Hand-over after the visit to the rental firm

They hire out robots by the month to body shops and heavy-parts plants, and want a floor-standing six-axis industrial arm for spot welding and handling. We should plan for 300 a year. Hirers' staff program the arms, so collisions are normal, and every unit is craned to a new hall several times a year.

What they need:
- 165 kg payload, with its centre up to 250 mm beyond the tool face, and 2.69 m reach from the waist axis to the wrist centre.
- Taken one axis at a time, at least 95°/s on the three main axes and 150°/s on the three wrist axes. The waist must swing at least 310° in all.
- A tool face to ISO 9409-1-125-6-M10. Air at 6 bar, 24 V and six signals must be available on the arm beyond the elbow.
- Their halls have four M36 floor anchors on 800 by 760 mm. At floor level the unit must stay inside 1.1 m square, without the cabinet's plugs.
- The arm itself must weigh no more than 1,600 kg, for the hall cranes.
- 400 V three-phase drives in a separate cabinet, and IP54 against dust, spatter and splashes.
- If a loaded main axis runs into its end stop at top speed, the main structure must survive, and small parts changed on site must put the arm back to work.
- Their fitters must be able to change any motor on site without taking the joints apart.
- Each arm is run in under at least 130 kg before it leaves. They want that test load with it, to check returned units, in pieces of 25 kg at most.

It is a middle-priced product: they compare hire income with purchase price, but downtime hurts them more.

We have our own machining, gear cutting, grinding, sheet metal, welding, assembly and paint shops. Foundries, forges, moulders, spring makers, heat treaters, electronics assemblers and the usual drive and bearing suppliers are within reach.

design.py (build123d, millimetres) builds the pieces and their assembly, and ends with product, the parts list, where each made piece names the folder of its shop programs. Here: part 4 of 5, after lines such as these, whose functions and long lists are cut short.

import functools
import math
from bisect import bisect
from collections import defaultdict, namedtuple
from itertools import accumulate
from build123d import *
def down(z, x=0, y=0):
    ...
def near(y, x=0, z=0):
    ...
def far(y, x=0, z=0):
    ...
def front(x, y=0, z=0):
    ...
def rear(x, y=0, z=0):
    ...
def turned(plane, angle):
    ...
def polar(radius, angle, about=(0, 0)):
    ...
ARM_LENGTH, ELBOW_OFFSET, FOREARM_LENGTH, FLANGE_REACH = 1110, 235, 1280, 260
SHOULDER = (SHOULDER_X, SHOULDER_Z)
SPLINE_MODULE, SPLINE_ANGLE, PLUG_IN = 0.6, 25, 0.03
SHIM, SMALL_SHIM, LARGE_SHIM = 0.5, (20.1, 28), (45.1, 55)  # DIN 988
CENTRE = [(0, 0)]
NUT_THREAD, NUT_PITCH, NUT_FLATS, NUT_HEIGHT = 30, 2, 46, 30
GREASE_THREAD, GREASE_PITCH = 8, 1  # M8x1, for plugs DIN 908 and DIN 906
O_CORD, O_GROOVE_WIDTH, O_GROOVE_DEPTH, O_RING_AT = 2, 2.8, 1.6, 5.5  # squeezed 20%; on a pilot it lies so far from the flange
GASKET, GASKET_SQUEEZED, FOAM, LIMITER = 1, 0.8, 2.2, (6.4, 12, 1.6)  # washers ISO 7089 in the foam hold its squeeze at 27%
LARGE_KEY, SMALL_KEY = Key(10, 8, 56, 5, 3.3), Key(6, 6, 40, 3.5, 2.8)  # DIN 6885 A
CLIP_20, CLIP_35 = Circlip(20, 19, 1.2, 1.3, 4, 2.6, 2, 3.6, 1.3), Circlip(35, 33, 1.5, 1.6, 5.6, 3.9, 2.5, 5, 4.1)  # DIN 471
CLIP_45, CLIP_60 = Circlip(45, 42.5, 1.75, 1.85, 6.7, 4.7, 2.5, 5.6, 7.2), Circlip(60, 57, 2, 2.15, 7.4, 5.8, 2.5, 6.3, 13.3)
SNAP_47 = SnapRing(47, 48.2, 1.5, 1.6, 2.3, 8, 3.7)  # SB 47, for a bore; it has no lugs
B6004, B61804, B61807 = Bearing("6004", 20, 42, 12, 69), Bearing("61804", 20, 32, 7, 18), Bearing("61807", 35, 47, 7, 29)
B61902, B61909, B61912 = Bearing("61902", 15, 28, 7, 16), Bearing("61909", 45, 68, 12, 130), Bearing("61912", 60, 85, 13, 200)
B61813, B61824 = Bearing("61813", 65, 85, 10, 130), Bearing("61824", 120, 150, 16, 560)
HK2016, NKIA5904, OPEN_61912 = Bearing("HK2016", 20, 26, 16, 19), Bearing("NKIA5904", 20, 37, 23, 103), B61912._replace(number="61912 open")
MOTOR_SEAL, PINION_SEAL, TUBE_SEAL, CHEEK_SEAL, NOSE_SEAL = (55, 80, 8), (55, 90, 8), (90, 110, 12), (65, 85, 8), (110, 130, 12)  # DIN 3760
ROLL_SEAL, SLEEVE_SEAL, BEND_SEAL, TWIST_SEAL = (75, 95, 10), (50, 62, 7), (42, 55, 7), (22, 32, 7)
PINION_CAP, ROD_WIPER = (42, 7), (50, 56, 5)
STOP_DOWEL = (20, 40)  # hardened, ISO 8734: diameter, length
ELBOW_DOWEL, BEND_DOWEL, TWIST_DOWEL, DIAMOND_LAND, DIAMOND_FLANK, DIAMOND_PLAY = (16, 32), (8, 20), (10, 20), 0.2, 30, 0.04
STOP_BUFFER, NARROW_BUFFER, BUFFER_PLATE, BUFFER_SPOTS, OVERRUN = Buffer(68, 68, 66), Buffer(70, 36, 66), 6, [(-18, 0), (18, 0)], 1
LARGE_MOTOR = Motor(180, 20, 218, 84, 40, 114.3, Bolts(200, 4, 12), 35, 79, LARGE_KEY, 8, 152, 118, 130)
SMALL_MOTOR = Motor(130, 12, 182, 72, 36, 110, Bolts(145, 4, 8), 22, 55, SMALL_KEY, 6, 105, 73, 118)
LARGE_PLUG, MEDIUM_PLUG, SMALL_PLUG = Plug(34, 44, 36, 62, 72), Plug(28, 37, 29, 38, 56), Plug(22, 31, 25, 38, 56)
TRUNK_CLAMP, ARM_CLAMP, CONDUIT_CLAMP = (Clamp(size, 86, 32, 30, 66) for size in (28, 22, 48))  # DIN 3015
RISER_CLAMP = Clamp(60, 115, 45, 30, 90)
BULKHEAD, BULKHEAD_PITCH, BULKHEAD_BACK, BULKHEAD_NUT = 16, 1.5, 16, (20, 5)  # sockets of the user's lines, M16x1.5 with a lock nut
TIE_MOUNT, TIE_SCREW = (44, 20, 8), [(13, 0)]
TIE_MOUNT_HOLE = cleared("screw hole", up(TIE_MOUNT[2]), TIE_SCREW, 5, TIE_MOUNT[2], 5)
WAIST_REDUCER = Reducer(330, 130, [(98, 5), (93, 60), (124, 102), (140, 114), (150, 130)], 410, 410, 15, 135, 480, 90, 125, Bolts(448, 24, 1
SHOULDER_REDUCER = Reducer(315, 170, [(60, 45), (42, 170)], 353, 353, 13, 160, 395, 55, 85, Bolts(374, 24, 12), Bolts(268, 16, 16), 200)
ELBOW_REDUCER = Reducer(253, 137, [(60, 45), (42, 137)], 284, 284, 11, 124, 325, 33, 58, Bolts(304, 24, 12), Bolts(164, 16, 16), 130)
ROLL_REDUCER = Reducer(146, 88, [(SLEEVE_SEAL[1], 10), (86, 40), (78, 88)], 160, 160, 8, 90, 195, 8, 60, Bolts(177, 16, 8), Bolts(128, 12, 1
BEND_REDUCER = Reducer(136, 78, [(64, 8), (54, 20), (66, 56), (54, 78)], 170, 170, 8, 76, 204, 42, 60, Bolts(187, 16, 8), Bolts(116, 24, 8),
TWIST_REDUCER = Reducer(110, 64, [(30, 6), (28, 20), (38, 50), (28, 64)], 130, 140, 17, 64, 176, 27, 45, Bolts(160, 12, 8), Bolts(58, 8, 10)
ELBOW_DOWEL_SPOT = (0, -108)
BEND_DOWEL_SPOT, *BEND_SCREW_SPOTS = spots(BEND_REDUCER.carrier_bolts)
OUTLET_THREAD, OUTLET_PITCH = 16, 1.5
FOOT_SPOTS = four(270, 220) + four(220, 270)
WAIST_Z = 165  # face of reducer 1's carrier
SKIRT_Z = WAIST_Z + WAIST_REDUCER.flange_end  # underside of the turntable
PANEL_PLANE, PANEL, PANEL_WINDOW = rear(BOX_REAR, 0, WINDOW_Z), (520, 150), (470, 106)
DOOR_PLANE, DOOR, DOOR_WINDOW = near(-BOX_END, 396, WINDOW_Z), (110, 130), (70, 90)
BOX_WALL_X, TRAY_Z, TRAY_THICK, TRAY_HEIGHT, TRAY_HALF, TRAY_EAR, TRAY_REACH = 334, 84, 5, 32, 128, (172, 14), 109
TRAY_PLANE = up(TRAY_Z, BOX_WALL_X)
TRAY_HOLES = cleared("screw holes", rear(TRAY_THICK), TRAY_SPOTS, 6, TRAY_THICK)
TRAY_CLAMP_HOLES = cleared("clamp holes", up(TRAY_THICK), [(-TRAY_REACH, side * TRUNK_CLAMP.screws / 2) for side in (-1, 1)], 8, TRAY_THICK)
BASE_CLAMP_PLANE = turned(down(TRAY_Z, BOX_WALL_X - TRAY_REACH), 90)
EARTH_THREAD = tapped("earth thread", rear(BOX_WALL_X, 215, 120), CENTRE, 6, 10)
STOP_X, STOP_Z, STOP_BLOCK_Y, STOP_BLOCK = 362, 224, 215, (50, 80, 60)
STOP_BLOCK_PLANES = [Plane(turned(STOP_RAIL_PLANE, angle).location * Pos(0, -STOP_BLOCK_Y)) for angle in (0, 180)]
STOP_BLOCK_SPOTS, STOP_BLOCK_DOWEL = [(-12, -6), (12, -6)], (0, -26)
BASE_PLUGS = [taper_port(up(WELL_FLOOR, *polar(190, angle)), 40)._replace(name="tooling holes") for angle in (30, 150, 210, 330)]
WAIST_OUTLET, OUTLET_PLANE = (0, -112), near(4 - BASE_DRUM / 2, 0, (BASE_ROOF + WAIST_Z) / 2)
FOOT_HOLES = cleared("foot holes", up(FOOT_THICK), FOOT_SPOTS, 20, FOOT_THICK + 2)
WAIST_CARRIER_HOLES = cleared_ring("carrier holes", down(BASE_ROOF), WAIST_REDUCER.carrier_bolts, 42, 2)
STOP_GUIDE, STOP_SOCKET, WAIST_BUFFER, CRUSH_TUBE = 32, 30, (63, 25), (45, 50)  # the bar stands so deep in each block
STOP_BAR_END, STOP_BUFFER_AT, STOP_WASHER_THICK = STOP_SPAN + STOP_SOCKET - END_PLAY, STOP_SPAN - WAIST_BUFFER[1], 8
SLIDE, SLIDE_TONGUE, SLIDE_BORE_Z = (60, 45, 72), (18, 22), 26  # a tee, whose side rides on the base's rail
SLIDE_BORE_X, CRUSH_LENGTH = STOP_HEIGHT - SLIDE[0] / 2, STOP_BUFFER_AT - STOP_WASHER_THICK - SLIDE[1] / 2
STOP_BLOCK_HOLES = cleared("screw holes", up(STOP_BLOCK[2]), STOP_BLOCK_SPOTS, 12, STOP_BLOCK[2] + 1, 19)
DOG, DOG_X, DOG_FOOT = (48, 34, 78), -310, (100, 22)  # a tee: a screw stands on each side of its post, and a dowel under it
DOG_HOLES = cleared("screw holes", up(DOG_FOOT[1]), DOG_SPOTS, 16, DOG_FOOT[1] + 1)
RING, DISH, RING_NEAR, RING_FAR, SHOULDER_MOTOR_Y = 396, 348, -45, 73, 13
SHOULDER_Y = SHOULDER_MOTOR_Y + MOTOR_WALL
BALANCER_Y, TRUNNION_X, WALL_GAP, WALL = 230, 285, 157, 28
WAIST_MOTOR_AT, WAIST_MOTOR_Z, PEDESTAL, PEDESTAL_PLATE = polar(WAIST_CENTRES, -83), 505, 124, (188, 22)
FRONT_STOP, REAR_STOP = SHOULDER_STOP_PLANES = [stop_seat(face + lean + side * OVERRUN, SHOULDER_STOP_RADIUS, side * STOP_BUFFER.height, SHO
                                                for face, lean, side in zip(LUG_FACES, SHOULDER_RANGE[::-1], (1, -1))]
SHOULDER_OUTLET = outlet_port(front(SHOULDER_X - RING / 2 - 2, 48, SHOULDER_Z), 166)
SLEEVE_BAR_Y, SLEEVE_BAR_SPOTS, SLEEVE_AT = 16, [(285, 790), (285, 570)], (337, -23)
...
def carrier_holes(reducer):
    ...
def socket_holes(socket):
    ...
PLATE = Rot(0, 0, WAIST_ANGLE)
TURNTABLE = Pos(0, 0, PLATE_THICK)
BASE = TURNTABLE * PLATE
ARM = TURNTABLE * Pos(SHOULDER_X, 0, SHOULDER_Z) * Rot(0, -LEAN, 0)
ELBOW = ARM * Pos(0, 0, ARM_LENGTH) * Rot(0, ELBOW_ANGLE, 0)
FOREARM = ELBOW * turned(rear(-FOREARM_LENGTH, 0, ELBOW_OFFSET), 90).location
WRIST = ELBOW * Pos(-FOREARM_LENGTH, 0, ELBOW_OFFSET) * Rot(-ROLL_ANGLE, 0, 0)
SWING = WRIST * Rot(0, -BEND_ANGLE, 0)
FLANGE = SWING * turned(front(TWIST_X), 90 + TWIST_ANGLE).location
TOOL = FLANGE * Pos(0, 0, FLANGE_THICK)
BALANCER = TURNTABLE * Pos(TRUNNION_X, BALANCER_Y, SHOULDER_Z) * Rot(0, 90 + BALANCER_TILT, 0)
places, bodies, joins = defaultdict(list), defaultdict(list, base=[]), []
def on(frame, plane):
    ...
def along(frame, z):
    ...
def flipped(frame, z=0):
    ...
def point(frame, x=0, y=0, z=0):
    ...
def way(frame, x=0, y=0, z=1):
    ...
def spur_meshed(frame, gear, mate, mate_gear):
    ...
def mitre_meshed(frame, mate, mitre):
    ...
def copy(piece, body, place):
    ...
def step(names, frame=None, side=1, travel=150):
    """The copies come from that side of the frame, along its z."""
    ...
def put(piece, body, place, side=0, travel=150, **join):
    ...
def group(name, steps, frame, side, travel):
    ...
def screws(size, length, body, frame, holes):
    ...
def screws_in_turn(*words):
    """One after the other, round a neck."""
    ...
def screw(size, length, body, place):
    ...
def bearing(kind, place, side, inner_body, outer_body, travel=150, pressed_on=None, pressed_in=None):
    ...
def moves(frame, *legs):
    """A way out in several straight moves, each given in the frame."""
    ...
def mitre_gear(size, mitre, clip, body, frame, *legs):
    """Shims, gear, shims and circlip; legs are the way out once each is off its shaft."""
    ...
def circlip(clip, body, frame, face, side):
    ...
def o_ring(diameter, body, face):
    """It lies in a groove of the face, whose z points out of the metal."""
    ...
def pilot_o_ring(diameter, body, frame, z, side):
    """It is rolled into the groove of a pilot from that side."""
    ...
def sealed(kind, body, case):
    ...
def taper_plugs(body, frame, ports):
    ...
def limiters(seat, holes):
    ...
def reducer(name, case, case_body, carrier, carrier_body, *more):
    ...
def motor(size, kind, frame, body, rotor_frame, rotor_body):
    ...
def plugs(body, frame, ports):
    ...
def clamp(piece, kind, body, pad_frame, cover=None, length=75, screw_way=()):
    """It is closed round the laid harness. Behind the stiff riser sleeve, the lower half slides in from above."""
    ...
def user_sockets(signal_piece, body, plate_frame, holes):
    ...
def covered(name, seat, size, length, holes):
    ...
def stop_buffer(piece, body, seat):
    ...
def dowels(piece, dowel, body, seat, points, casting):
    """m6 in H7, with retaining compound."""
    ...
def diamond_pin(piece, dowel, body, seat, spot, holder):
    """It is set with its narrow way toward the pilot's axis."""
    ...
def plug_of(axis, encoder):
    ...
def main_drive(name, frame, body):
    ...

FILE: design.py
def wrist_drive(name, frame, teeth, wheel, wheel_teeth):
    rotor, turned_frame = f"{name.lower()} rotor", spur_meshed(frame, teeth, wheel, wheel_teeth)
    steps = [*motor("Small", SMALL_MOTOR, frame, "elbow", turned_frame, rotor), put(f"{name} pinion", rotor, turned_frame, 1),
             put("Small end washer", rotor, along(turned_frame, PINION_GRIP), 1), screw(6, 20, rotor, along(turned_frame, PINION_GRIP + 5)) | {"travel": 80}]
    return [*group(f"{name.lower()} motor", steps, frame, -1, 300), screws(8, 20, "elbow", frame, motor_holes(SMALL_MOTOR))]


def cross_shaft(k, seat, frame, wheel, wheel_body=None):
    """A mitre gear and a spur gear on a spindle, in a cartridge that is screwed into the far cheek."""
    body, spindle = f"cross shaft {k}", f"Cross spindle-{k}"
    steps = [put("Cross spindle", body, frame), *mitre_gear("Small", SMALL_MITRE, CLIP_20, body, frame),
             bearing(B6004, along(frame, SMALL_MITRE.mounting), 1, body, "swing", pressed_on=spindle), put("Bearing cartridge", "swing", seat, 1),
             pilot_o_ring(B61813.bore, "swing", seat, CHEEK_FLOOR - O_RING_AT, -1),
             bearing(B6004, along(frame, CARTRIDGE_END - B6004.width), 1, body, "swing", pressed_on=spindle)]
    return [*group(body, steps, frame, 1, 150), screws(5, 12, "swing", seat, CARTRIDGE_HOLES), put(wheel, wheel_body or body, along(frame, CARTRIDGE_END), 1),
            circlip(CLIP_20, body, frame, CARTRIDGE_END + CHEEK_WHEEL_TEETH.end, 1)]


# ---------------------------------------------------------------- where the drives lie
MOTORS = [on(TURNTABLE, down(WAIST_MOTOR_Z, *WAIST_MOTOR_AT)), on(TURNTABLE, turned(far(SHOULDER_MOTOR_Y, *SHOULDER), 90)), on(ELBOW, turned(far(ELBOW_MOTOR_Y), 90)),
          *(on(ELBOW, turned(front(GEARBOX_REAR, *p), angle)) for p, angle in zip(WRIST_MOTOR_SPOTS, (180, 180, 0)))]
SUN_FRAME = along(TURNTABLE, SUN_TOP)
WAIST_ROTOR = spur_meshed(MOTORS[0], WAIST_PINION_TEETH, SUN_FRAME, CENTRE_GEAR_TEETH)
CASES = [along(TURNTABLE, WAIST_Z), on(ARM, far(SHOULDER_Y)), on(ARM, far(ELBOW_Y, 0, ARM_LENGTH)), along(FOREARM, ROLL_Z), on(SWING, near(BEND_Y)), on(SWING, rear(TWIST_X))]
CARRIERS = [along(BASE, WAIST_Z), on(TURNTABLE, far(SHOULDER_Y, *SHOULDER)), on(ELBOW, far(ELBOW_Y)), on(WRIST, rear(ROLL_Z)), on(WRIST, near(BEND_Y)), flipped(FLANGE)]
SPINDLES = on(WRIST, rear(0))
BEND_INPUT = mitre_meshed(on(WRIST, near(0)), SPINDLES, LARGE_MITRE)
CROSS_SEATS = [on(SWING, far(0, x)) for x in (0, CROSS_X)]
CROSS_1 = mitre_meshed(CROSS_SEATS[0], SPINDLES, SMALL_MITRE)
CROSS_2 = spur_meshed(CROSS_SEATS[1], CHEEK_PINION_TEETH, CROSS_1, CHEEK_WHEEL_TEETH)
TWIST_INPUT = mitre_meshed(on(SWING, front(CROSS_X)), CROSS_2, SMALL_MITRE)
ROD_FRAME, GUIDE_FRAME = along(BALANCER, ROD_END_REACH + COLLAR_LENGTH - PIN_DISTANCE), along(BALANCER, CYLINDER_NOSE - 4)
STOP_BAR_FRAME, DOG_FRAME = on(BASE, far(0, STOP_X, STOP_Z)), on(TURNTABLE, down(SKIRT_Z, DOG_X))
PANEL_FRAME, DOOR_FRAME, TRAY_FRAME = on(BASE, PANEL_PLANE.offset(LIMITER[2])), on(BASE, DOOR_PLANE.offset(LIMITER[2])), on(BASE, TRAY_PLANE)
BOARD_FRAME = on(PANEL_FRAME, down(-STANDOFF, *BOARD_AT))
SOCKET_FRAMES = {"Power": on(PANEL_FRAME, POWER_SOCKET.on), "Signal": on(PANEL_FRAME, SIGNAL_SOCKET.on)}
CLAMP_PADS = [on(BASE, BASE_CLAMP_PLANE), on(TURNTABLE, DECK_CLAMP_PLANE), *(on(ARM, p) for p in ARM_CLAMP_PLANES), on(ELBOW, OUTRIGGER_PLANE), on(ELBOW, SADDLE_PLANE)]
USER_FRAME = along(CLAMP_PADS[4], 2 * ARM_CLAMP.half)
MOTOR_BODIES = ["turntable"] * 2 + ["elbow"] * 4
PLUG_TURNS = [(75, 140), (180, 180), (180, 180), (-125, -125), (-125, -90), (-140, -135)]  # the way each power and encoder elbow points
PLUG_FRAMES = [[on(frame, turned(mouth, angle)) for mouth, angle in zip(motor_sockets(LARGE_MOTOR if k < 3 else SMALL_MOTOR), PLUG_TURNS[k])] for k, frame in enumerate(MOTORS)]
LOAD_ENDS = [on(TOOL, side(0, LOAD_ASIDE, LOAD_OUT)) for side in (far, near)]

# ---------------------------------------------------------------- order of assembly
# From M5 up the screws are of class 12.9, and are tightened to torque with medium thread locker, which the joins don't list
waist_steps = [
    put("Base", "base", BASE), *taper_plugs("base", BASE, BASE_PLUGS), put("Outlet plug", "base", on(BASE, OUTLET_PLANE), 1, 20),
    *(s for p in STOP_BLOCK_PLANES for s in dowels("Stop dowel", STOP_DOWEL, "base", on(BASE, p), [STOP_BLOCK_DOWEL], "Base-1")),
    *group("waist stop", [
        put("Stop bar", "base", STOP_BAR_FRAME),
        put("Stop slide", "base", on(BASE, turned(front(STOP_X + SLIDE_BORE_Z, 0, STOP_Z - SLIDE_BORE_X), -90))) | {"from": way(STOP_BAR_FRAME), "travel": 240},
        *(put(piece, "base", along(end, z), 1, 200) for end in (STOP_BAR_FRAME, flipped(STOP_BAR_FRAME))
          for piece, z in (("Crush tube", SLIDE[1] / 2), ("Stop washer", STOP_BUFFER_AT - STOP_WASHER_THICK), ("Waist buffer", STOP_BUFFER_AT))),
        *(put("Stop block", "base", on(BASE, p)) | {"from": way(on(BASE, p), 0, -1, 0), "travel": 40} for p in STOP_BLOCK_PLANES)], BASE, 1, 100),
    *(screws(12, 60, "base", on(BASE, p), STOP_BLOCK_HOLES) for p in STOP_BLOCK_PLANES),

    *group("waist", [
        reducer("Waist", CASES[0], "turntable", CARRIERS[0], "base", ("Waist sun gear", "centre gear", SUN_FRAME)), *sealed(WAIST_REDUCER, "turntable", CASES[0]),
        *group("cable tube", [put("Cable tube", "base", CARRIERS[0], press="Waist reducer carrier-1"),
                              pilot_o_ring(TUBE_SEAT, "base", CARRIERS[0], TUBE_O_RING_Z, 1) | {"travel": 230}], CARRIERS[0], -1, 240),
        bearing(B61824, SUN_FRAME, 1, "centre gear", "base", pressed_on="Centre gear-1"),
        put("Centre gear", "centre gear", SUN_FRAME, 1), screws(6, 100, "centre gear", SUN_FRAME, CENTRE_GEAR_HOLES),
        bearing(B61824, along(SUN_FRAME, CENTRE_GEAR_LENGTH - B61824.width), 1, "centre gear", "turntable", pressed_on="Centre gear-1"),
        *group("turntable", [put("Turntable", "turntable", TURNTABLE), put("Tube seal", "turntable", flipped(TURNTABLE, TUBE_SEAL_Z + TUBE_SEAL[2]), 1, press="Turntable-1")], TURNTABLE, 1, 150),
        screws(12, 40, "turntable", CASES[0], case_holes(WAIST_REDUCER)),
        *dowels("Stop dowel", STOP_DOWEL, "turntable", DOG_FRAME, CENTRE, "Turntable-1"), put("Waist dog", "turntable", DOG_FRAME, 1), screws(16, 50, "turntable", DOG_FRAME, DOG_HOLES),
        o_ring(WAIST_REDUCER.o_ring, "base", flipped(CARRIERS[0]))], BASE, 1, 150),
    screws(16, 55, "base", BASE, WAIST_CARRIER_HOLES), put("Tube grommet", "base", along(CARRIERS[0], TUBE_LENGTH), 1, 40, press="Cable tube-1"),
    *group("waist pinion", [
        put("Waist pinion", "waist rotor", WAIST_ROTOR), put("Pinion cap", "waist rotor", flipped(WAIST_ROTOR, WAIST_PINION_TEETH.end - 1), -1, 20, press="Waist pinion-1"),
        bearing(OPEN_61912, along(WAIST_ROTOR, PINION_SHOULDER - B61912.width), -1, "waist rotor", "turntable", pressed_on="Waist pinion-1"),
        circlip(CLIP_60, "waist rotor", WAIST_ROTOR, PINION_SHOULDER - B61912.width, -1) | {"travel": 130}], MOTORS[0], -1, 400),
    put("Pinion seal", "turntable", along(MOTORS[0], 12), -1, press="Turntable-1"),
    *group("waist motor", motor("Large", LARGE_MOTOR, MOTORS[0], "turntable", WAIST_ROTOR, "waist rotor"), MOTORS[0], -1, 400),
    screws(12, 40, "turntable", MOTORS[0], motor_holes(LARGE_MOTOR)), *(plugs("turntable", TURNTABLE, ports) for ports in TURNTABLE_PORTS),
    put("Outlet plug", "turntable", on(TURNTABLE, SHOULDER_OUTLET.on), 1, 20),
    put("Tie mount", "turntable", on(TURNTABLE, TIE_PLANE), 1, 30), screws(5, 16, "turntable", on(TURNTABLE, TIE_PLANE), TIE_MOUNT_HOLE),
]
arm_steps = [
    *group("lower arm", [
        put("Lower arm", "lower arm", ARM),
        *group("shoulder reducer", [reducer("Shoulder", CASES[1], "lower arm", CARRIERS[1], "turntable"), *sealed(SHOULDER_REDUCER, "lower arm", CASES[1])], CASES[1], -1, 200),
        screws(12, 50, "lower arm", CASES[1], case_holes(SHOULDER_REDUCER)),
        *group("elbow reducer", [reducer("Elbow", CASES[2], "lower arm", CARRIERS[2], "elbow"), *sealed(ELBOW_REDUCER, "lower arm", CASES[2])], CASES[2], -1, 200),
        screws(12, 40, "lower arm", CASES[2], case_holes(ELBOW_REDUCER)),
        o_ring(SHOULDER_REDUCER.o_ring, "turntable", flipped(CARRIERS[1])), o_ring(ELBOW_REDUCER.o_ring, "elbow", flipped(CARRIERS[2])),
        *(plugs("lower arm", ARM, ports) for ports in ARM_PORTS)], CASES[1], 1, 50)[:1],
    {"put": ["@lower arm"], "path": [[0, 55, 0], [-700, 0, 500]]},
    screws(16, 55, "turntable", TURNTABLE, SHOULDER_CARRIER_HOLES), *(s for p in SHOULDER_STOP_PLANES for s in stop_buffer("Stop buffer", "turntable", on(TURNTABLE, p))),
    put("Motor seal", "turntable", along(MOTORS[1], 12), -1, press="Turntable-1"), *main_drive("Shoulder", MOTORS[1], "turntable"),
    *group("elbow housing", [
        put("Elbow housing", "elbow", ELBOW), *stop_buffer("Stop buffer", "elbow", on(ELBOW, DOWN_STOP)), *stop_buffer("Narrow buffer", "elbow", on(ELBOW, UP_STOP)),
        diamond_pin("Elbow dowel", ELBOW_DOWEL, "elbow", CARRIERS[2], ELBOW_DOWEL_SPOT, "Elbow housing-1"), put("Outlet plug", "elbow", on(ELBOW, ELBOW_OUTLET.on), 1, 20),
        *(plugs("elbow", ELBOW, ports) for ports in GEARBOX_PORTS)], CASES[2], -1, 150),
    screws(16, 55, "elbow", ELBOW, ELBOW_CARRIER_HOLES),
    put("Motor seal", "elbow", along(MOTORS[2], 12), -1, 300, press="Elbow housing-1"), *main_drive("Elbow", MOTORS[2], "elbow"),
]
wrist_steps = [
    put("Wrist housing", "wrist", WRIST), *taper_plugs("wrist", WRIST, WRIST_PORTS),
    bearing(B61909, along(SPINDLES, LARGE_MITRE.mounting), 1, "bend spindle", "wrist", 220, pressed_on="Bend spindle-1"),
    *group("spindles", [
        put("Bend spindle", "bend spindle", SPINDLES),
        bearing(B61909, along(SPINDLES, DISTANCE_SLEEVE_Z - B61909.width), 1, "bend spindle", "wrist", pressed_on="Bend spindle-1"), circlip(CLIP_45, "bend spindle", SPINDLES, DISTANCE_SLEEVE_Z, 1) | {"travel": 80},
        *group("twist spindle", [
            put("Twist spindle", "twist spindle", SPINDLES), bearing(B61804, along(SPINDLES, 139), 1, "twist spindle", "bend spindle", pressed_in="Bend spindle-1"),
            circlip(CLIP_20, "twist spindle", SPINDLES, 146, 1) | {"travel": 40},
            put("Coupling sleeve", "twist spindle", along(SPINDLES, COUPLING_Z), 1)], SPINDLES, 1, 230),
        put("Twist seal", "bend spindle", flipped(SPINDLES, TWIST_SEAL_Z + TWIST_SEAL[2]), 1, press="Bend spindle-1"),
        bearing(NKIA5904, along(SPINDLES, SMALL_MITRE.mounting), -1, "twist spindle", "bend spindle", pressed_in="Bend spindle-1")], SPINDLES, 1, 260),
    *mitre_gear("Large", LARGE_MITRE, CLIP_45, "bend spindle", SPINDLES, (-150, 0, 0)), *mitre_gear("Small", SMALL_MITRE, CLIP_20, "twist spindle", SPINDLES, (-150, 0, 0)),
    *group("distance sleeve", [put("Distance sleeve", "wrist", along(SPINDLES, DISTANCE_SLEEVE_Z)),
                               pilot_o_ring(B61909.outside, "wrist", SPINDLES, DISTANCE_SLEEVE_Z + SLEEVE_O_RING_Z, 1)], SPINDLES, 1, 150),
    put("Bend seal", "wrist", flipped(SPINDLES, BEND_SEAL_Z + BEND_SEAL[2]), -1, press="Distance sleeve-1"),  # in sight, over a fitting cone on the spindle's end
    bearing(B61813, on(WRIST, far(DRUM_FAR - 20)), 1, "swing", "wrist"),
    put("Cheek seal", "wrist", on(WRIST, near(DRUM_FAR - 1.5)), -1, press="Wrist housing-1"),
    put("Swing body", "swing", SWING) | {"from": way(SWING, -1, 0, 0), "travel": 260}, *taper_plugs("swing", SWING, SWING_PORTS),
    diamond_pin("Bend dowel", BEND_DOWEL, "wrist", CARRIERS[4], BEND_DOWEL_SPOT, "Wrist housing-1"),
    *group("bend reducer", [
        reducer("Bend", CASES[4], "swing", CARRIERS[4], "wrist", ("Bend input shaft", "bend input", BEND_INPUT)), o_ring(BEND_REDUCER.o_ring, "wrist", flipped(CARRIERS[4])), *sealed(BEND_REDUCER, "swing", CASES[4]),
        *mitre_gear("Large", LARGE_MITRE, CLIP_45, "bend input", BEND_INPUT)], BEND_INPUT, 1, 150),
    # The cartridge lines the far cheek up with its bearing while the reducer still floats in its pilots
    *cross_shaft(1, CROSS_SEATS[0], CROSS_1, "Cheek wheel", "cheek wheel"),
    screws(8, 70, "wrist", CARRIERS[4], carrier_holes(BEND_REDUCER)), screws(8, 35, "swing", CASES[4], case_holes(BEND_REDUCER)),
    *covered("Bend", on(SWING, near(SWING_RING_Y[0])), 6, 20, BEND_COVER_HOLES), *taper_plugs("swing", on(SWING, near(SWING_RING_Y[0] - GASKET_SQUEEZED)), [BEND_COVER_PORT]),
    *cross_shaft(2, CROSS_SEATS[1], CROSS_2, "Cheek pinion"),
    *covered("Cheek", on(SWING, far(CHEEK_TOP)), 5, 16, CHEEK_COVER_HOLES),
    *group("twist reducer", [
        reducer("Twist", CASES[5], "swing", CARRIERS[5], "flange", ("Twist input shaft", "twist input", TWIST_INPUT)), *sealed(TWIST_REDUCER, "swing", CASES[5]),
        *mitre_gear("Small", SMALL_MITRE, CLIP_20, "twist input", TWIST_INPUT)], TWIST_INPUT, 1, 150),
    put("Nose ring", "swing", on(SWING, front(NOSE_X - 1)), 1), screws(8, 40, "swing", on(SWING, front(NOSE_X - 1)), NOSE_RING_HOLES),
    put("Nose seal", "swing", along(CASES[5], TWIST_REDUCER.start - NOSE_SEAL[2]), -1, press="Nose ring-1"), o_ring(TWIST_REDUCER.o_ring, "flange", FLANGE),
    diamond_pin("Twist dowel", TWIST_DOWEL, "flange", FLANGE, TWIST_DOWEL_SPOT, "Twist reducer carrier-1"),
    put("Tool flange", "flange", FLANGE, 1), screws(10, 25, "flange", FLANGE, FLANGE_HOLES), *taper_plugs("flange", FLANGE, [FLANGE_PORT]),
]
forearm_steps = [
    *group("forearm", [
        put("Forearm", "elbow", FOREARM), *taper_plugs("elbow", FOREARM, FOREARM_PORTS), pilot_o_ring(ROOT_PILOT, "elbow", FOREARM, ROOT_O_RING_Z, 1),
        put("Roll seal", "elbow", flipped(FOREARM, ROLL_WALL_Z[0] + ROLL_SEAL[2]), 1, press="Forearm-1"),
        *group("roll reducer", [reducer("Roll", CASES[3], "elbow", CARRIERS[3], "wrist", ("Roll input sleeve", "roll shaft", FOREARM)), *sealed(ROLL_REDUCER, "elbow", CASES[3])], FOREARM, -1, 150),
        screws(8, 50, "elbow", CASES[3], case_holes(ROLL_REDUCER)), *(o_ring(d, "wrist", flipped(CARRIERS[3])) for d in (ROLL_REDUCER.o_ring, ROLL_INNER_O_RING)),
        put("Sleeve seal", "wrist", along(CARRIERS[3], 1), -1, press="Roll reducer carrier-1"),  # in sight, over a fitting cone on the sleeve's nose
        *group("wrist", wrist_steps, FOREARM, -1, 100),
        *screws_in_turn(10, 35, "wrist", WRIST, NECK_HOLES._replace(on=front(NECK_FLANGE_X[0]))),
        # The three shafts go in one at a time, each turned by its free end until its splines enter
        *group("roll shaft", [put("Roll shaft", "roll shaft", FOREARM), bearing(B61912, along(FOREARM, ROOT_Z - 5), 1, "roll shaft", "elbow", pressed_on="Roll shaft-1")], FOREARM, 1, 750),
        put("Bearing retainer", "elbow", along(FOREARM, ROOT_Z + 8), 1), screws(5, 12, "elbow", along(FOREARM, ROOT_Z + 8), RETAINER_HOLES),
        put("Roll wheel", "roll shaft", along(FOREARM, ROLL_WHEEL_Z), 1), circlip(CLIP_60, "roll shaft", FOREARM, ROLL_WHEEL_Z + ROLL_WHEEL_TEETH.end, 1),
        *group("bend shaft", [put("Bend shaft", "bend shaft", SPINDLES), put("Needle bearing", "bend shaft", along(SPINDLES, NEEDLE_Z), -1, press="Bend shaft-1")], FOREARM, 1, 1000),
        bearing(B61807, along(SPINDLES, BEND_BEARING_Z), 1, "bend shaft", "roll shaft", pressed_in="Roll shaft-1"),
        put("Snap ring 47", "roll shaft", along(FOREARM, SNAP_GROOVE[1]), 1, 35),
        put("Bend wheel", "bend shaft", along(SPINDLES, BEND_WHEEL_Z), 1), circlip(CLIP_35, "bend shaft", SPINDLES, BEND_WHEEL_Z + BEND_WHEEL_TEETH.end, 1),
        *group("twist shaft", [
            put("Twist shaft", "twist shaft", SPINDLES), put("Twist wheel", "twist shaft", along(SPINDLES, TWIST_WHEEL_Z), 1),
            circlip(CLIP_20, "twist shaft", SPINDLES, TWIST_WHEEL_Z + TWIST_WHEEL_TEETH.end, 1),
            bearing(B61902, along(FOREARM, FOREARM_LENGTH + GEARBOX_ROOM_X[1]), 1, "twist shaft", "elbow", pressed_on="Twist shaft-1")], FOREARM, 1, 1000),
    ], FOREARM, -1, 150),
    *screws_in_turn(12, 35, "elbow", FOREARM, ROOT_HOLES._replace(on=down(ROOT_Z - ROOT_FLANGE_THICK))),
    *wrist_drive("Roll", MOTORS[3], ROLL_PINION_TEETH, FOREARM, ROLL_WHEEL_TEETH),
    *wrist_drive("Bend", MOTORS[4], BEND_PINION_TEETH, SPINDLES, BEND_WHEEL_TEETH),
    *wrist_drive("Twist", MOTORS[5], TWIST_PINION_TEETH, SPINDLES, TWIST_WHEEL_TEETH),
]
balancer_steps = [
    *group("balancer", [
        put("Balancer cylinder", "balancer", BALANCER), put("Guide bush", "balancer", GUIDE_FRAME, -1, press="Balancer cylinder-1"),
        put("Grease nipple", "balancer", on(GUIDE_FRAME, GUIDE_PORT.on), 1, 20),
        *(put("Trunnion bush", "balancer", on(BALANCER, p), -1, press="Balancer cylinder-1") for p in (far(-BOSS_FACE), near(BOSS_FACE))),
        *(put(name, "balancer", along(BALANCER, floor), 1, 520) for name, floor in SPRING_FLOORS.items()),
        *group("rod", [put("Balancer rod", "rod", ROD_FRAME), put("Spring seat", "rod", along(ROD_FRAME, ROD_LENGTH), 1), put("Nut M30", "rod", along(ROD_FRAME, ROD_LENGTH + SEAT_THICK), 1)], BALANCER, 1, 620),
        put("Rod wiper", "balancer", flipped(GUIDE_FRAME, WIPER_SEAT), 1, 80, press="Guide bush-1"),
        put("Rod collar", "rod", ROD_FRAME, -1, 80),  # while a guarded press holds the springs down
        step([copy("Rod end", "rod", along(BALANCER, -PIN_DISTANCE)), copy("Rod end ball", "lower arm", on(ARM, far(BALANCER_Y, *CRANK_PIN)))], BALANCER, -1, 80),
        put("Balancer lid", "balancer", along(BALANCER, CYLINDER_END), 1), screws(8, 25, "balancer", along(BALANCER, CYLINDER_END), LID_HOLES)], BALANCER, 1, 500),
    *(s for p in TRUNNION_PLANES for s in (put("Trunnion pin", "turntable", flipped(on(TURNTABLE, p)), -1, 70), screws(8, 25, "turntable", flipped(on(TURNTABLE, p)), TRUNNION_HOLES),
                                           *taper_plugs("turntable", flipped(on(TURNTABLE, p)), [TRUNNION_PORT]))),
    put("Crank pin", "lower arm", flipped(on(ARM, CRANK_PLANE)), -1, 105), screws(12, 100, "lower arm", flipped(on(ARM, CRANK_PLANE)), CRANK_HOLE),
]
electric_steps = [
    put("Sleeve bar", "turntable", on(TURNTABLE, near(SLEEVE_BAR_Y)), 1, 50), screws(8, 20, "turntable", on(TURNTABLE, near(SLEEVE_BAR_Y)), SLEEVE_BAR_HOLES),
    put("Earth stud", "base", on(BASE, EARTH_THREAD.on), 1, 30),
    *(put("Warning plate", "turntable", on(TURNTABLE, p), 1, 320, glue="Turntable-1") for p in TURNTABLE_WARNINGS),  # in past the waist motor
    *(put("Warning plate", "elbow", on(ELBOW, p), 1, 20, glue="Elbow housing-1") for p in ELBOW_WARNINGS),
    *(put(plug_of(k + 1, j)[0], MOTOR_BODIES[k], frame, 1, 16, press=f"{'Large' if k < 3 else 'Small'} motor {('case', 'encoder')[j]}-{k % 3 + 1}")
      for k, pair in enumerate(PLUG_FRAMES) for j, frame in enumerate(pair)),
    put("Riser sleeve", "turntable", along(TURNTABLE, RISER_SLEEVE_Z), 1, 60, clamp="Riser clamp half-2"),
    # The harness is laid from the motors down, and its clamps are closed in the same order as far as the deck
    *clamp("Conduit clamp half", CONDUIT_CLAMP, "elbow", CLAMP_PADS[5], "Conduit saddle"),
    *clamp("Arm clamp half", ARM_CLAMP, "elbow", CLAMP_PADS[4], "User plate"), *user_sockets("User socket", "elbow", USER_FRAME, USER_PLATE_HOLES),
    *(s for k in (3, 2) for s in clamp("Arm clamp half", ARM_CLAMP, "lower arm", CLAMP_PADS[k])),
    *clamp("Arm clamp half", ARM_CLAMP, "turntable", CLAMP_PADS[1], screw_way=[(0, 0, 80), (-130, 0, 0), (0, 0, 70), (0, 300, 0)]),
    # The trunk is still free in the riser: it is drawn 300 down and out of the window, clamped to its tray at a mark, and drawn back as the tray slides in
    {"group": "tray", "steps": [put("Trunk tray", "base", TRAY_FRAME), *clamp("Trunk clamp half", TRUNK_CLAMP, "base", CLAMP_PADS[0], length=80),
                                step([copy("Lock nut M8", "base", TRAY_FRAME * Pos(*p, TRAY_THICK)) for p in TRAY_CLAMP_HOLES.points], TRAY_FRAME, 1, 20)]},
    step(["@tray"]) | moves(BASE, (0, 0, 6), (118, 0, 0), (0, 0, 26), (250, 0, 0)), screws(6, 16, "base", TRAY_FRAME, TRAY_HOLES),
    put("Riser bush", "turntable", along(TURNTABLE, RISER_SLEEVE_Z + RISER_SLEEVE[2] - RISER_BUSH[2]), 1, 40, press="Riser sleeve-1"),
    *clamp("Riser clamp half", RISER_CLAMP, "turntable", on(TURNTABLE, RISER_PLANE), "Riser cover", 105),
    put("Door gasket", "base", on(BASE, DOOR_PLANE), 1), limiters(on(BASE, DOOR_PLANE), DOOR_HOLES),
    *group("battery door", [put("Battery door", "base", DOOR_FRAME), put("Battery holder", "base", flipped(DOOR_FRAME), 1), screws(3, 6, "base", flipped(DOOR_FRAME), BATTERY_HOLES)], DOOR_FRAME, 1, 100),
    screws(6, 16, "base", DOOR_FRAME, DOOR_HOLES),
    put("Panel gasket", "base", on(BASE, PANEL_PLANE), 1), limiters(on(BASE, PANEL_PLANE), PANEL_HOLES),
    *group("panel", [
        put("Connector panel", "base", PANEL_FRAME), *user_sockets("User inlet", "base", PANEL_FRAME, USER_HOLES),
        *(s for (name, frame), kind in zip(SOCKET_FRAMES.items(), SOCKETS)
          for s in (step([copy(f"{name} socket {part}", "base", frame) for part in ("housing", "insert")], frame), screws(4, 8, "base", frame, socket_holes(kind)))),
        step([copy("Standoff", "base", PANEL_FRAME * Pos(*p, -STANDOFF)) for p in STANDOFF_HOLES.points], PANEL_FRAME, -1), screws(3, 8, "base", PANEL_FRAME, STANDOFF_HOLES),
        put("Encoder board", "base", BOARD_FRAME, 1), screws(3, 6, "base", BOARD_FRAME, BOARD_HOLES)], PANEL_FRAME, 1, 150),
    screws(6, 16, "base", PANEL_FRAME, PANEL_HOLES),
]
run_in_steps = [
    put("Floor plate", "base", PLATE, -1, 50),  # the finished arm is craned onto its plate
    *(step(s["put"]) | moves(BASE, (0, 0, 60), (0, math.copysign(250, y), 0)) for s, (_, y) in zip(screws_in_turn(20, 55, "base", BASE, FOOT_HOLES), FOOT_SPOTS)),
    put("Dowel pin", "flange", TOOL * Pos(*DOWEL_SPOT[0], -10), 1, glue="Tool flange-1"),  # m6 in H7, with retaining compound
    *group("load bracket", [  # MAG fillet welds
        put("Load foot", "flange", TOOL), put("Load post", "flange", along(TOOL, LOAD_FOOT_THICK), 1, weld="Load foot-1"),
        put("Load beam", "flange", on(TOOL, turned(front(LOAD_ASIDE + LOAD_OVERHANG, 0, LOAD_OUT), 90)), -1, weld="Load post-1"),
        put("Load bar", "flange", LOAD_ENDS[0], 1, 320, weld="Load beam-1")], TOOL, 1, 100),
    *screws_in_turn(10, 30, "flange", TOOL, LOAD_FOOT_HOLES),
    *(s for end in LOAD_ENDS for s in (*(put("Load disc", "flange", along(end, STACK_Y + k * DISC_THICK), 1, 180) for k in range(DISCS_A_SIDE)),
                                       put("Washer M30", "flange", along(end, STACK_END), 1, 60), put("Nut M30", "flange", along(end, STACK_END + NUT_WASHER[2]), 1, 60))),
]


# ================================================================ wiring
# Supply rails, all from the cabinet through the two sockets in the base; its stop button and gate switches take the torque off the drives and drop the brakes
#   400 V three-phase from drive channels 1 to 3, 27 A each (67 A for 3 s), by the power socket and cores of AWG8 to the large motors
#   400 V three-phase from drive channels 4 to 6, 9 A each (27 A for 3 s), by the power socket and cores of 1.5 mm2 to the small motors
#   24 V from each channel's brake output, 1.3 A, on two cores of 0.75 mm2
#   5 V, 0.6 A and six RS-485 pairs from the channels' encoder inputs, by the signal socket and the encoder board, on screened twisted pairs
#   4.5 V from the cells behind the door, by the encoder board, which keeps the turn counts while the cabinet is off; fused there
#   Earth from the power socket's leading contact to its housing and the panel, by 6 mm2 to a stud of its own in the base, and by a core to each motor
#   Every screen's drain wire has a pin of its own, and is earthed to the panel by the board's four standoffs
#   The user's 24 V, 1 A, six signals and air at 6 bar, from their own sockets on the panel to the plate on the elbow housing
# The trunk twists over the 660 that it lies on axis 1, by 265 degrees a metre each way; its thickest cable, 6.3 across, bears 285
DATA_NETS = [f"D{axis}{side}" for axis in range(1, 7) for side in "PN"]
LINK_NETS = ["+5V_IN", "GND", *DATA_NETS, "SCREEN"]
USER_NETS = ["USER_24V", "USER_0V", *(f"USER{k}" for k in range(1, 7))]
CORE_COLOURS = "white brown green yellow grey pink blue red black violet grey-pink red-blue white-green brown-green white-yellow yellow-brown".split()  # DIN 47100


def encoder_nets(axis):
    return ["+5V", "GND", f"D{axis}P", f"D{axis}N", "VBAT", "GND", "SCREEN"]


def leads(frame, *places_on_it):
    return [point(frame, *p) for p in places_on_it]

def motor_end(axis, encoder):
    (piece, plug), frame = plug_of(axis, encoder), PLUG_FRAMES[axis - 1][encoder]
    amps, largest = {LARGE_PLUG: (46, 9), MEDIUM_PLUG: (23, 3), SMALL_PLUG: (13, 1.3)}[plug]
    return {"on": f"{'Large' if axis <= 3 else 'Small'} motor {('case', 'encoder')[encoder]}-{(axis - 1) % 3 + 1}", "drawn": f"{piece}-{places[piece].index(frame) + 1}",
            "by": "M17 7" if encoder else "M23 6", "amps": amps, "mm2": largest, "at": point(frame, plug.reach, 0, plug.height), "out": way(frame, 1, 0, 0),
            "keyed": f"insert position {'NW'[encoder]}, label {axis}"}


def insert_end(name, contacts):
    """Crimp contacts in the back of a heavy-duty insert."""
    frame = along(SOCKET_FRAMES[name], -INSERT_DEPTH)
    pins = leads(frame, *contacts)
    return {"on": f"{name} socket insert-1", "by": "ferrule", "at": [sum(v) / len(pins) for v in zip(*pins)], "out": way(frame, z=-1), "pins": {str(n): p for n, p in enumerate(pins, 1)},
            "keyed": {"Power": "size 24B, pins", "Signal": "size 10B, sockets"}[name]}


def drive_contacts(axis):
    return HEAVY_CONTACTS[axis - 1] + LIGHT_CONTACTS[axis - 1][6:] if axis <= 3 else LIGHT_CONTACTS[axis - 4][:6]


def user_ends(side, copies, plate_frame, holes):
    back = along(on(plate_frame, holes.on), -BULKHEAD_BACK)
    air, signals = ({"on": name, "at": point(back, *p), "out": way(back, z=-1)} for name, p in zip(copies, holes.points))
    pins = {str(n): point(back, *polar(2.75, 45 * n, holes.points[1])) for n in range(1, len(USER_NETS) + 1)}
    return {f"air {side}": air | {"by": "fitting"}, f"user {side}": signals | {"by": "solder", "pins": pins}}


def clamped(name, pad_frame):
    return {"by": name, "at": point(pad_frame, z=ARM_CLAMP.half), "along": way(pad_frame, 0, 1, 0)}


def loose(frame, place, heading):
    return {"at": point(frame, *place), "along": way(frame, *heading)}


def motor_wires(axis):
    """Single cores, which bear the twist of the joints; one round sleeve leads them through the bushing of their plug."""
    size, amps = ("AWG8", 27) if axis <= 3 else ("1.5 mm2", 9)
    cores = [(f"U{axis}", size, "brown", amps), (f"V{axis}", size, "black", amps), (f"W{axis}", size, "grey", amps), ("PE", size, "green-yellow", 0),
             (f"BRAKE{axis}+", "0.75 mm2", "red", 1.3), (f"BRAKE{axis}-", "0.75 mm2", "white", 1.3)]
    return [[net, f"drive{axis}.{pin}", f"motor{axis}.{pin}", f"{gauge} PTFE 600 V {colour}", load] for pin, (net, gauge, colour, load) in enumerate(cores, 1)]


def signal_cable(kind, d, start, end, nets, amps):
    """The first two cores are the supply."""
    return {"kind": kind, "d": d, "from": start, "to": end,
            "cores": [[net, str(n), str(n), "bare drain" if net == "SCREEN" else colour, amps if n <= 2 else 0.01] for n, (net, colour) in enumerate(zip(nets, CORE_COLOURS), 1)]}


harnesses = [{
    "name": "Arm harness", "after": "Riser sleeve-1",
    "ends": {**{name: end for axis in range(1, 7) for name, end in (
        (f"drive{axis}", insert_end("Power", drive_contacts(axis))), (f"motor{axis}", motor_end(axis, False)),
        (f"board{axis}", {"board": "Encoder board-1", "ref": f"J{axis}", "keyed": f"label {axis}"}), (f"encoder{axis}", motor_end(axis, True)))},
             **user_ends("in", ("Air union-2", "User inlet-1"), PANEL_FRAME, USER_HOLES), **user_ends("out", ("Air union-1", "User socket-1"), USER_FRAME, USER_PLATE_HOLES)},
    "holds": {"power": loose(BASE, (305, 36, 54), (-1, -0.7, 0)), "signal": loose(BASE, (315, -34, 58), (-1, 0.45, -0.1)), "trunk": clamped("Trunk clamp half-2", CLAMP_PADS[0]),
              "riser": {"by": "Riser bush-1", **loose(TURNTABLE, (0, 0, RISER_PLANE.origin.Z), (0, 0, 1))}, "arch": loose(TURNTABLE, (3, 0, RISER_PLANE.origin.Z + 32), (0.25, 0, 1)),
              **{name: {"tie": "Sleeve bar-1", "after": "Riser cover-1", **loose(TURNTABLE, (*SLEEVE_AT, z), (0, 0, -1))} for name, z in (("upper tie", 750), ("lower tie", 610))},
              "fork": loose(TURNTABLE, (*SLEEVE_AT, 480), (0, 0, -1)),
              "deck tie": {"tie": "Tie mount-1", **loose(on(TURNTABLE, TIE_PLANE), (0, 0, TIE_MOUNT[2] + 6), (1, 0, 0))},
              **{name: clamped(f"Arm clamp half-{2 * k}", CLAMP_PADS[5 - k]) for k, name in enumerate(("outrigger", "arm", "hub", "deck"), 1)},
              "user fork": loose(CLAMP_PADS[4], (0, 50, ARM_CLAMP.half), (0, 1, 0)), "saddle": clamped("Conduit clamp half-2", CLAMP_PADS[5]),
              "fan": loose(ELBOW, (40, -228, 130), (1, 0, -0.8))},
    "runs": [
        # The tails lie in a loop in each end of the base's box, so the panel comes 200 off it while their contacts are fitted
        *({"via": [f"drive{axis}", length, *leads(BASE, (x, 235, z), (x - 15, 150, z / 2)), "power"], "cover": "ties"}
          for axis, (length, x, z) in enumerate(((440, 380, 85), (430, 397, 85), (420, 414, 80), (420, 390, 115), (420, 407, 112), (420, 424, 105)), 1)),
        *([f"board{axis}", 420, *leads(BASE, (360 + 7 * axis, -215, 70), (350 + 7 * axis, -150, 36)), "signal"] for axis in range(1, 7)),
        ["air in", 400, *leads(BASE, (385, 70, 140), (362, 150, 105)), "power"], ["user in", 400, *leads(BASE, (415, 0, 60), (395, -110, 50), (355, -100, 58)), "signal"],
        {"via": ["power", 90, "trunk"], "cover": "ties"}, {"via": ["signal", 100, "trunk"], "cover": "ties"},
        {"via": ["trunk", 928, *leads(BASE, (130, 0, 52), (30, 0, 84), (2, 0, 160), (0, 0, 360), (0, 0, 500)), "riser", 32, "arch"], "cover": "sleeve"},
        {"via": ["arch", 540, *leads(TURNTABLE, (44, -3, 938), (168, -12, 984), (288, -20, 934), (335, -23, 835)), "upper tie", 140, "lower tie", 131, "fork"], "cover": "grey conduit 48"},
        {"via": ["fork", 485, *leads(TURNTABLE, (260, -45, 398), (120, -66, 396), (0, -72, 397)), "deck tie"], "cover": "sleeve"},
        {"via": ["fork", 625, *leads(TURNTABLE, (345, 90, 372), (325, 240, 400), (200, 328, 414)), "deck",
                 830, *leads(TURNTABLE, (-80, 332, 405), (-250, 334, 410), (-330, 334, 530)), "hub",
                 1045, *leads(ARM, (-22, 330, 130), (-45, 308, 250), (-75, 275, 400), (-85, 268, 615), (-72, 305, 785), (-58, 358, 905)), "arm",
                 705, *leads(ELBOW, (40, 365, 30), (100, 345, 190), (0, 322, 320)), "outrigger", 50, "user fork"], "cover": "sleeve"},
        ["user fork", 250, *leads(USER_FRAME, (-30, 95, -45), (-75, 75, -85), (-88, 25, -65)), "user out"],
        ["user fork", 300, *leads(USER_FRAME, (-25, 100, -55), (-70, 65, -110), (-88, -8, -80)), "air out"],
        {"via": ["user fork", 680, *leads(ELBOW, (-320, 255, 338), (-345, 60, 350), (-310, -115, 305)), "saddle"], "cover": "conduit 36"},
        {"via": ["saddle", 295, *leads(ELBOW, (-70, -200, 245)), "fan"], "cover": "sleeve"},
        *({"via": via, "cover": "sleeve"} for via in (
            ["fork", 440, *leads(TURNTABLE, (290, -105, 385), (210, -205, 470)), "motor1"], ["deck tie", 230, *leads(TURNTABLE, (-150, -105, 430), (-170, -130, 485)), "motor2"],
            ["fan", 515, *leads(ELBOW, (160, -170, 10), (195, -80, -110)), "motor3"], ["fan", 465, *leads(ELBOW, (150, -190, 85), (190, -125, 150), (120, -111, 232)), "motor4"],
            ["fan", 530, *leads(ELBOW, (120, -245, 50), (205, -215, 45), (190, -175, 120), (100, -178, 125)), "motor5"],
            ["fan", 745, *leads(ELBOW, (165, -160, 75), (205, -30, 160), (175, 85, 280), (92, 168, 292)), "motor6"])),
        ["fork", 475, *leads(TURNTABLE, (270, -35, 415), (190, -45, 500), (160, -65, 630)), "encoder1"], ["deck tie", 320, *leads(TURNTABLE, (-145, -125, 430), (-160, -195, 510)), "encoder2"],
        ["fan", 400, *leads(ELBOW, (135, -200, 10), (150, -145, -85)), "encoder3"], ["fan", 420, *leads(ELBOW, (160, -215, 100), (220, -160, 160), (195, -112, 240)), "encoder4"],
        ["fan", 375, *leads(ELBOW, (130, -250, 90), (200, -255, 130)), "encoder5"], ["fan", 680, *leads(ELBOW, (175, -150, 62), (225, -20, 130), (228, 80, 235), (182, 155, 262)), "encoder6"],
    ],
    "wires": [wire for axis in range(1, 7) for wire in motor_wires(axis)],
    "cables": [*(signal_cable("3x2x0.25 screened robot cable", 4.8, f"board{axis}", f"encoder{axis}", encoder_nets(axis), 0.1) for axis in range(1, 7)),
               signal_cable("8x0.25 robot cable", 6.3, "user in", "user out", USER_NETS, 1), {"kind": "PU hose 8x5", "d": 8, "from": "air in", "to": "air out"}],
}, {
    "name": "Signal link", "after": "Encoder board-1",
    "ends": {"socket": insert_end("Signal", SIGNAL_CONTACTS[:len(LINK_NETS)]), "board": {"board": "Encoder board-1", "ref": "J7"}},
    "runs": [["socket", 240, *leads(BASE, (400, -182, 98), (375, -135, 106), (398, -85, 115)), "board"]],
    "cables": [signal_cable("7x2x0.25 screened cable", 6.4, "socket", "board", LINK_NETS, 0.6)],
}, {
    "name": "Earth lead", "after": "Panel gasket-1",
    "ends": {"socket": insert_end("Power", [(49, 8)]),
             "stud": {"on": "Earth stud-1", "by": "ring M6", "at": point(on(BASE, EARTH_THREAD.on), z=5), "out": way(BASE, 0, 1, 0), "row": way(BASE, 1, 0, 0)}},
    "runs": [["socket", 400, *leads(BASE, (432, 165, 135), (385, 150, 154), (400, 235, 152), (368, 268, 130)), "stud"]],
    "wires": [["PE", "socket.1", "stud.1", "6 mm2 green-yellow"]],
}, {
    "name": "Battery lead", "after": "Door gasket-1",
    "ends": {"cells": {"on": "Battery holder-1", "by": "lead", "at": point(DOOR_FRAME, 0, 27, -BATTERY_BOX[2]), "out": way(DOOR_FRAME, z=-1), "row": way(DOOR_FRAME, 1, 0, 0), "pitch": 3},
             "board": {"board": "Encoder board-1", "ref": "J8"}},
    "runs": [{"via": ["cells", 430, *leads(BASE, (375, -220, 135), (362, -110, 150), (380, 0, 150)), "board"], "cover": "twisted"}],
    "wires": [["CELLS", "cells.1", "board.1", "AWG24 red", 0.01], ["GND", "cells.2", "board.2", "AWG24 black", 0.01]],
}]


# ================================================================ the list of pieces
RED, BLACK = "#c4161c paint", "#1e1f22 paint"
PAINTED_OVER = ("M5x16", "M6x20", "M8x40", "M10x35", "M12x35", "M16x55")  # screws that are in place when the arm is sprayed
UNSEALED = {OPEN_61912.number: "open ball bearing 61912 C3", NKIA5904.number: "combined needle and angular contact bearing NKIA5904"}
IRON, MILD, GEAR_STEEL, ALLOY, C45 = "ductile iron", "mild steel S235", "case-hardening steel 16MnCr5", "alloy steel 42CrMo4", "steel C45"


def made(material, finish, *names):
    return {name: {"folder": name.lower().replace(" ", "_"), "material": material, "finish": finish} for name in names}


def bought(name, material, finish, grams, **more):
    return {"bought": name, "material": material, "finish": finish, "grams": grams, **more}


def threads(holes):
    return [{"male": False, "d": holes.d, "pitch": holes.pitch, "from": point(holes.on.location, *p), "to": point(holes.on.location, *p, -holes.thread)} for p in holes.points]


def axial_thread(male, d, pitch, start, end):
    return [{"male": male, "d": d, "pitch": pitch, "from": [0, 0, start], "to": [0, 0, end]}]


def motor_pieces(size, kind, name, grams):
    return {f"{size} motor case": bought(name, "aluminium A380", "#17181a paint", grams[0]), f"{size} motor stator": bought(name, "electrical steel M400-50A", "copper", grams[1]),
            f"{size} motor rotor": bought(name, C45, "bright steel", grams[2], threads=threads(motor_end_thread(kind))),
            f"{size} motor brake": bought(name, MILD, "zinc steel", grams[3]), f"{size} motor encoder": bought(name, "aluminium A380", "#2b2d31 paint", grams[4])}


def reducer_pieces(axis, kind, name, input_piece, grams, **more):
    holes = carrier_holes(kind)
    return {f"{axis} reducer case": bought(name, ALLOY, "blackened steel", grams[0]),
            f"{axis} reducer carrier": bought(name, ALLOY, "bright steel", grams[1], threads=threads(holes) if holes.thread else []),
            f"{axis} {input_piece}": bought(name, GEAR_STEEL, "ground steel", grams[2], **more)}


pieces = {
    **made(IRON, BLACK, "Base"),
    **made(IRON, RED, "Turntable", "Lower arm", "Balancer cylinder", "Elbow housing", "Forearm", "Wrist housing", "Swing body"),
    **made(MILD, BLACK, "Floor plate", "Connector panel", "Battery door", "Trunk tray"), **made(MILD, "bright steel", "Bearing retainer"),
    **made(MILD, RED, "Balancer lid", "Conduit saddle", "Riser cover", "User plate", "Sleeve bar"), **made(ALLOY, RED, "Trunnion pin"),
    **made("aluminium 6061-T6", RED, "Bend cover", "Cheek cover"), **made(C45, RED, "Nose ring"),
    **made(GEAR_STEEL, "ground steel", "Centre gear", "Waist pinion", "Roll pinion", "Bend pinion", "Twist pinion", "Roll wheel", "Bend wheel", "Twist wheel", "Cheek wheel", "Cheek pinion"),
    **made(ALLOY, "bright steel", "Roll shaft", "Bend shaft", "Twist shaft", "Bend spindle", "Twist spindle", "Cross spindle", "Coupling sleeve", "Tool flange", "Crank pin"),
    **made(C45, "bright steel", "Cable tube", "Distance sleeve", "Bearing cartridge", "Spring seat", "Small end washer"),
    **made(ALLOY, "blackened steel", "Waist dog", "Stop bar", "Stop slide"), **made(MILD, "blackened steel", "Crush tube"),
    **made(C45, "blackened steel", "Stop block", "Stop washer", "Rod collar"), **made(C45, "chrome", "Balancer rod"),
    **made("phosphor bronze", "bronze", "Guide bush", "Trunnion bush"), **made("spring steel", "blackened steel", *SPRINGS),
    **made("rubber NBR", "black rubber", "Bend gasket", "Cheek gasket"), **made("foam", "black rubber", "Panel gasket", "Door gasket"), **made("FR4", "green plastic", "Encoder board"),
    **made(MILD, "#2c2f35 paint", "Load foot", "Load post", "Load beam", "Load bar"),
    "Load disc": bought("steel disc weight 12.7 kg, 290 x 25, bore 41", MILD, "#2c2f35 paint", 12700, prop=True),  # the payload of the run-in
    **motor_pieces("Large", LARGE_MOTOR, "AC servo motor 180 square, 400 V 7.3 kW 27 A, 35 Nm (87 peak), 2000 rpm (4500 top), 24 V brake, absolute encoder, shaft seal", (6500, 10500, 7000, 3400, 600)),
    **motor_pieces("Small", SMALL_MOTOR, "AC servo motor 130 square, 400 V 2.5 kW 9 A, 12 Nm (36 peak), 2000 rpm (4500 top), 24 V brake, absolute encoder, shaft seal", (2700, 4200, 2700, 1200, 400)),
    **reducer_pieces("Waist", WAIST_REDUCER, "hollow cycloidal reducer size 400, 35.6:1, 3920 Nm, with main bearings and seal", "sun gear", (52000, 76000, 1800), threads=threads(SUN_THREADS)),
    **reducer_pieces("Shoulder", SHOULDER_REDUCER, "cycloidal reducer size 700, 235:1, 7000 Nm, with main bearings and seal", "input gear", (27000, 73000, 1900)),
    **reducer_pieces("Elbow", ELBOW_REDUCER, "cycloidal reducer size 500, 186:1, 4900 Nm, with main bearings and seal", "input gear", (14500, 41000, 1600)),
    **reducer_pieces("Roll", ROLL_REDUCER, "hollow cycloidal reducer size 100, 41:1, 1000 Nm, with main bearings for 2350 Nm of tilt and seal", "input sleeve", (5000, 7500, 2200)),
    **reducer_pieces("Bend", BEND_REDUCER, "cycloidal reducer size 125, 79:1, 1225 Nm, with main bearings and seal", "input shaft", (5000, 7000, 1500)),
    **reducer_pieces("Twist", TWIST_REDUCER, "cycloidal reducer size 60, 65:1, 600 Nm, with main bearings", "input shaft", (2800, 4200, 300)),
    **{f"Bearing {b.number} {ring} ring": bought(f"{UNSEALED.get(b.number, f'sealed ball bearing {b.number}-2RS C3')}, {b.bore} x {b.outside} x {b.width}", "bearing steel", "ground steel", round(share * b.grams))
       for b in (B6004, B61804, B61807, B61902, B61909, B61912, B61813, B61824, OPEN_61912, NKIA5904) for ring, share in zip(("inner", "outer"), (0.7, 0.3) if b is OPEN_61912 else (0.3, 0.7))},
    **{name: bought(f"hardened and lapped mitre gear, module {m.module}, {m.teeth} teeth, splined bore {m.bore} x {spline_teeth(m.bore)} x {SPLINE_MODULE}", GEAR_STEEL, "ground steel", grams)
       for name, m, grams in (("Large mitre gear", LARGE_MITRE, 380), ("Small mitre gear", SMALL_MITRE, 130))},
    **{name: bought("rotary shaft seal {} x {} x {}, type A, nbr".format(*size), "rubber NBR", "black rubber", grams)
       for name, size, grams in (("Tube seal", TUBE_SEAL, 60), ("Cheek seal", CHEEK_SEAL, 30), ("Nose seal", NOSE_SEAL, 70))},
    **{name: bought("rotary shaft seal {} x {} x {}, type A, fkm".format(*size), "rubber FKM", "#5a3a28 plastic", grams)  # on the fast shafts, to 11.8 m/s
       for name, size, grams in (("Motor seal", MOTOR_SEAL, 36), ("Pinion seal", PINION_SEAL, 48), ("Roll seal", ROLL_SEAL, 50), ("Sleeve seal", SLEEVE_SEAL, 17), ("Bend seal", BEND_SEAL, 16), ("Twist seal", TWIST_SEAL, 7))},
    "Rod wiper": bought("metal-cased rod wiper {} x {} x {}, polyurethane".format(*ROD_WIPER), "TPU", "black rubber", 8),
    "Grease nipple": bought("grease nipple DIN 71412 A M8x1", MILD, "zinc steel", 5, threads=axial_thread(True, GREASE_THREAD, GREASE_PITCH, 0, -5.5)),
    "Pinion cap": bought("bore sealing cap {} x {}, rubber-covered".format(*PINION_CAP), "rubber NBR", "black rubber", 14),
    "Needle bearing": bought("drawn cup needle bearing HK2016-2RS, 20 x 26 x 16", "bearing steel", "ground steel", HK2016.grams),
    **{f"Shim {hole:.0f}": bought(f"shim ring {hole:.0f} x {outside} x {SHIM}, steel, DIN 988", "steel DC01", "bright steel", grams) for (hole, outside), grams in ((SMALL_SHIM, 1.2), (LARGE_SHIM, 3))},
    **{name: bought(f"O-ring {int(name[7:]) - O_CORD} x {O_CORD}, NBR 70", "rubber NBR", "black rubber", 2) for name in places if name.startswith("O-ring")},
    **{f"Key {k.width}x{k.length}": bought(f"parallel key DIN6885 A {k.width} x {k.height} x {k.length}, steel C45", C45, "bright steel", round(k.width * k.height * k.length * 0.0075)) for k in (LARGE_KEY, SMALL_KEY)},
    **{f"Circlip {c.shaft}": bought(f"shaft circlip DIN 471 {c.shaft} x {c.thick}, groove {c.groove} x {c.slot}", "spring steel", "blackened spring steel", c.grams, flexible=True) for c in (CLIP_20, CLIP_35, CLIP_45, CLIP_60)},
    "Snap ring 47": bought(f"bore snap ring SB {SNAP_47.bore} x {SNAP_47.thick}, groove {SNAP_47.groove} x {SNAP_47.slot}", "spring steel", "blackened spring steel", SNAP_47.grams, flexible=True),
    **{name: {"bought": name.replace("Screw", "ISO4762"), "finish": RED if name[6:] in PAINTED_OVER else "blackened steel"} for name in places if name.startswith("Screw")},
    "Nut M30": bought("all-metal lock nut ISO 10513 M30x2", C45, "blackened steel", 270, threads=axial_thread(False, NUT_THREAD, NUT_PITCH, 0, NUT_HEIGHT)),
    "Washer M30": bought("plain washer ISO 7089, size 30", MILD, "blackened steel", 54),
    "Dowel pin": {"bought": "ISO2338 10x20"}, "Washer M6": {"bought": "ISO7089 M6"}, "Lock nut M8": {"bought": "ISO7040 M8"},
    "Stop dowel": bought("hardened dowel pin ISO 8734 {} x {}".format(*STOP_DOWEL), "bearing steel", "ground steel", 97),
    **{name: bought("hardened diamond locating pin {} x {}, straight shank m6".format(*size), "bearing steel", "ground steel", grams)
       for name, size, grams in (("Elbow dowel", ELBOW_DOWEL, 40), ("Bend dowel", BEND_DOWEL, 6), ("Twist dowel", TWIST_DOWEL, 10))},
    "Taper plug": bought("taper screw plug DIN906 M8x1", MILD, RED, 3, threads=axial_thread(True, GREASE_THREAD, GREASE_PITCH, 0, -8)),
    "Outlet plug": bought("taper screw plug DIN906 M16x1.5", MILD, "blackened steel", 12, threads=axial_thread(True, OUTLET_THREAD, OUTLET_PITCH, 0, -10)),
    "Earth stud": bought("earth stud M6, brass, with toothed collar and nut", "brass C360", "brass", 10, threads=axial_thread(True, 6, 1, 0, -8)),
    "Tube grommet": bought("ribbed push-in grommet for an 80 hole, with a sealing lip for 60, NBR", "rubber NBR", "black rubber", 55),
    "Riser sleeve": bought("protective tube 60 x 3, polyamide, cut to length", "PA6", "#8d9193 plastic", 290),
    "Riser bush": bought(f"split cable bush for a {RISER_BORE} bore and a {TRUNK_CLAMP.bore} bundle, NBR", "rubber NBR", "black rubber", 60),
    "Grease plug": bought("screw plug DIN908 M8x1, brass, with sealing edge", "brass C360", "brass", 6, threads=axial_thread(True, GREASE_THREAD, GREASE_PITCH, 0, -8)),
    "Rod end": bought("hydraulic rod end ISO 6982 with spherical bearing and grease nipple, bore 40, M33x2, 100 kN", C45, "zinc steel", 1700, threads=axial_thread(False, ROD_END_THREAD, NUT_PITCH, ROD_END_REACH, ROD_END_REACH - 46)),
    "Rod end ball": bought("hydraulic rod end ISO 6982 with spherical bearing and grease nipple, bore 40, M33x2, 100 kN", "bearing steel", "ground steel", 200),
    **{name: bought("block buffer {} x {} x {}, polyurethane 95 Shore A bonded to a steel plate".format(*size), "TPU", "#2a2a2a plastic", grams)
       for name, size, grams in (("Stop buffer", STOP_BUFFER, 530), ("Narrow buffer", NARROW_BUFFER, 280))},
    "Waist buffer": bought("polyurethane spring {} x {}, bore {}, 90 Shore A".format(*WAIST_BUFFER, STOP_GUIDE), "TPU", "#c9a227 plastic", 70),
    **{f"{name} clamp half": bought(f"half of a cable clamp DIN 3015, {kind.bore} mm", "PA6", "black plastic", grams)
       for name, kind, grams in (("Trunk", TRUNK_CLAMP, 60), ("Arm", ARM_CLAMP, 60), ("Conduit", CONDUIT_CLAMP, 60), ("Riser", RISER_CLAMP, 110))},
    "Tie mount": bought("heavy screw-on mount for cable ties to 12.7 wide", "PA6", "black plastic", 7),
    "Large elbow plug": bought("circular elbow plug MS3108 size 24, 7 pins, 500 V 46 A", "aluminium A380", "#4f5238 paint", 190),
    "Medium elbow plug": bought("circular elbow plug MS3108 size 20, 7 pins, 500 V 23 A", "aluminium A380", "#4f5238 paint", 130),
    "Small elbow plug": bought("circular elbow plug MS3108 size 16, 7 pins, 500 V 13 A", "aluminium A380", "#4f5238 paint", 85),
    **{f"{name} socket {part}": bought(f"heavy-duty bulkhead connector {kind}", material, finish, round(share * grams))
       for name, kind, grams in (("Power", "size 24B, modular, 12 crimp pins 40 A and 24 of 16 A, 500 V", 380), ("Signal", "size 10B, 18 crimp sockets, 500 V 16 A", 200))
       for part, material, finish, share in (("housing", "aluminium A380", "grey paint", 0.6), ("insert", "PC", "light grey plastic", 0.4))},
    **{name: bought(f"{kind}, M16x1.5 with O-ring", "brass C360", "chrome", grams, threads=axial_thread(True, BULKHEAD, BULKHEAD_PITCH, 0, -BULKHEAD_BACK)) for name, kind, grams in (
        ("Air union", "bulkhead push-in union for 8 mm hose", 35), ("User inlet", "panel connector M12 A-coded, 8 pins, 30 V 2 A", 25), ("User socket", "panel connector M12 A-coded, 8 sockets, 30 V 2 A", 25))},
    "Bulkhead nut": bought("lock nut M16x1.5, brass", "brass C360", "chrome", 6, threads=axial_thread(False, BULKHEAD, BULKHEAD_PITCH, 0, BULKHEAD_NUT[1])),
    "Standoff": bought("hexagon standoff M3 x 12, female-female, 5.5 across flats, brass", "brass C360", "brass", 2, threads=axial_thread(False, 3, 0.5, 0, STANDOFF)),
    "Battery holder": bought("battery holder with 3 AA cells and leads, 4.5 V", "PP", "black plastic", 85),
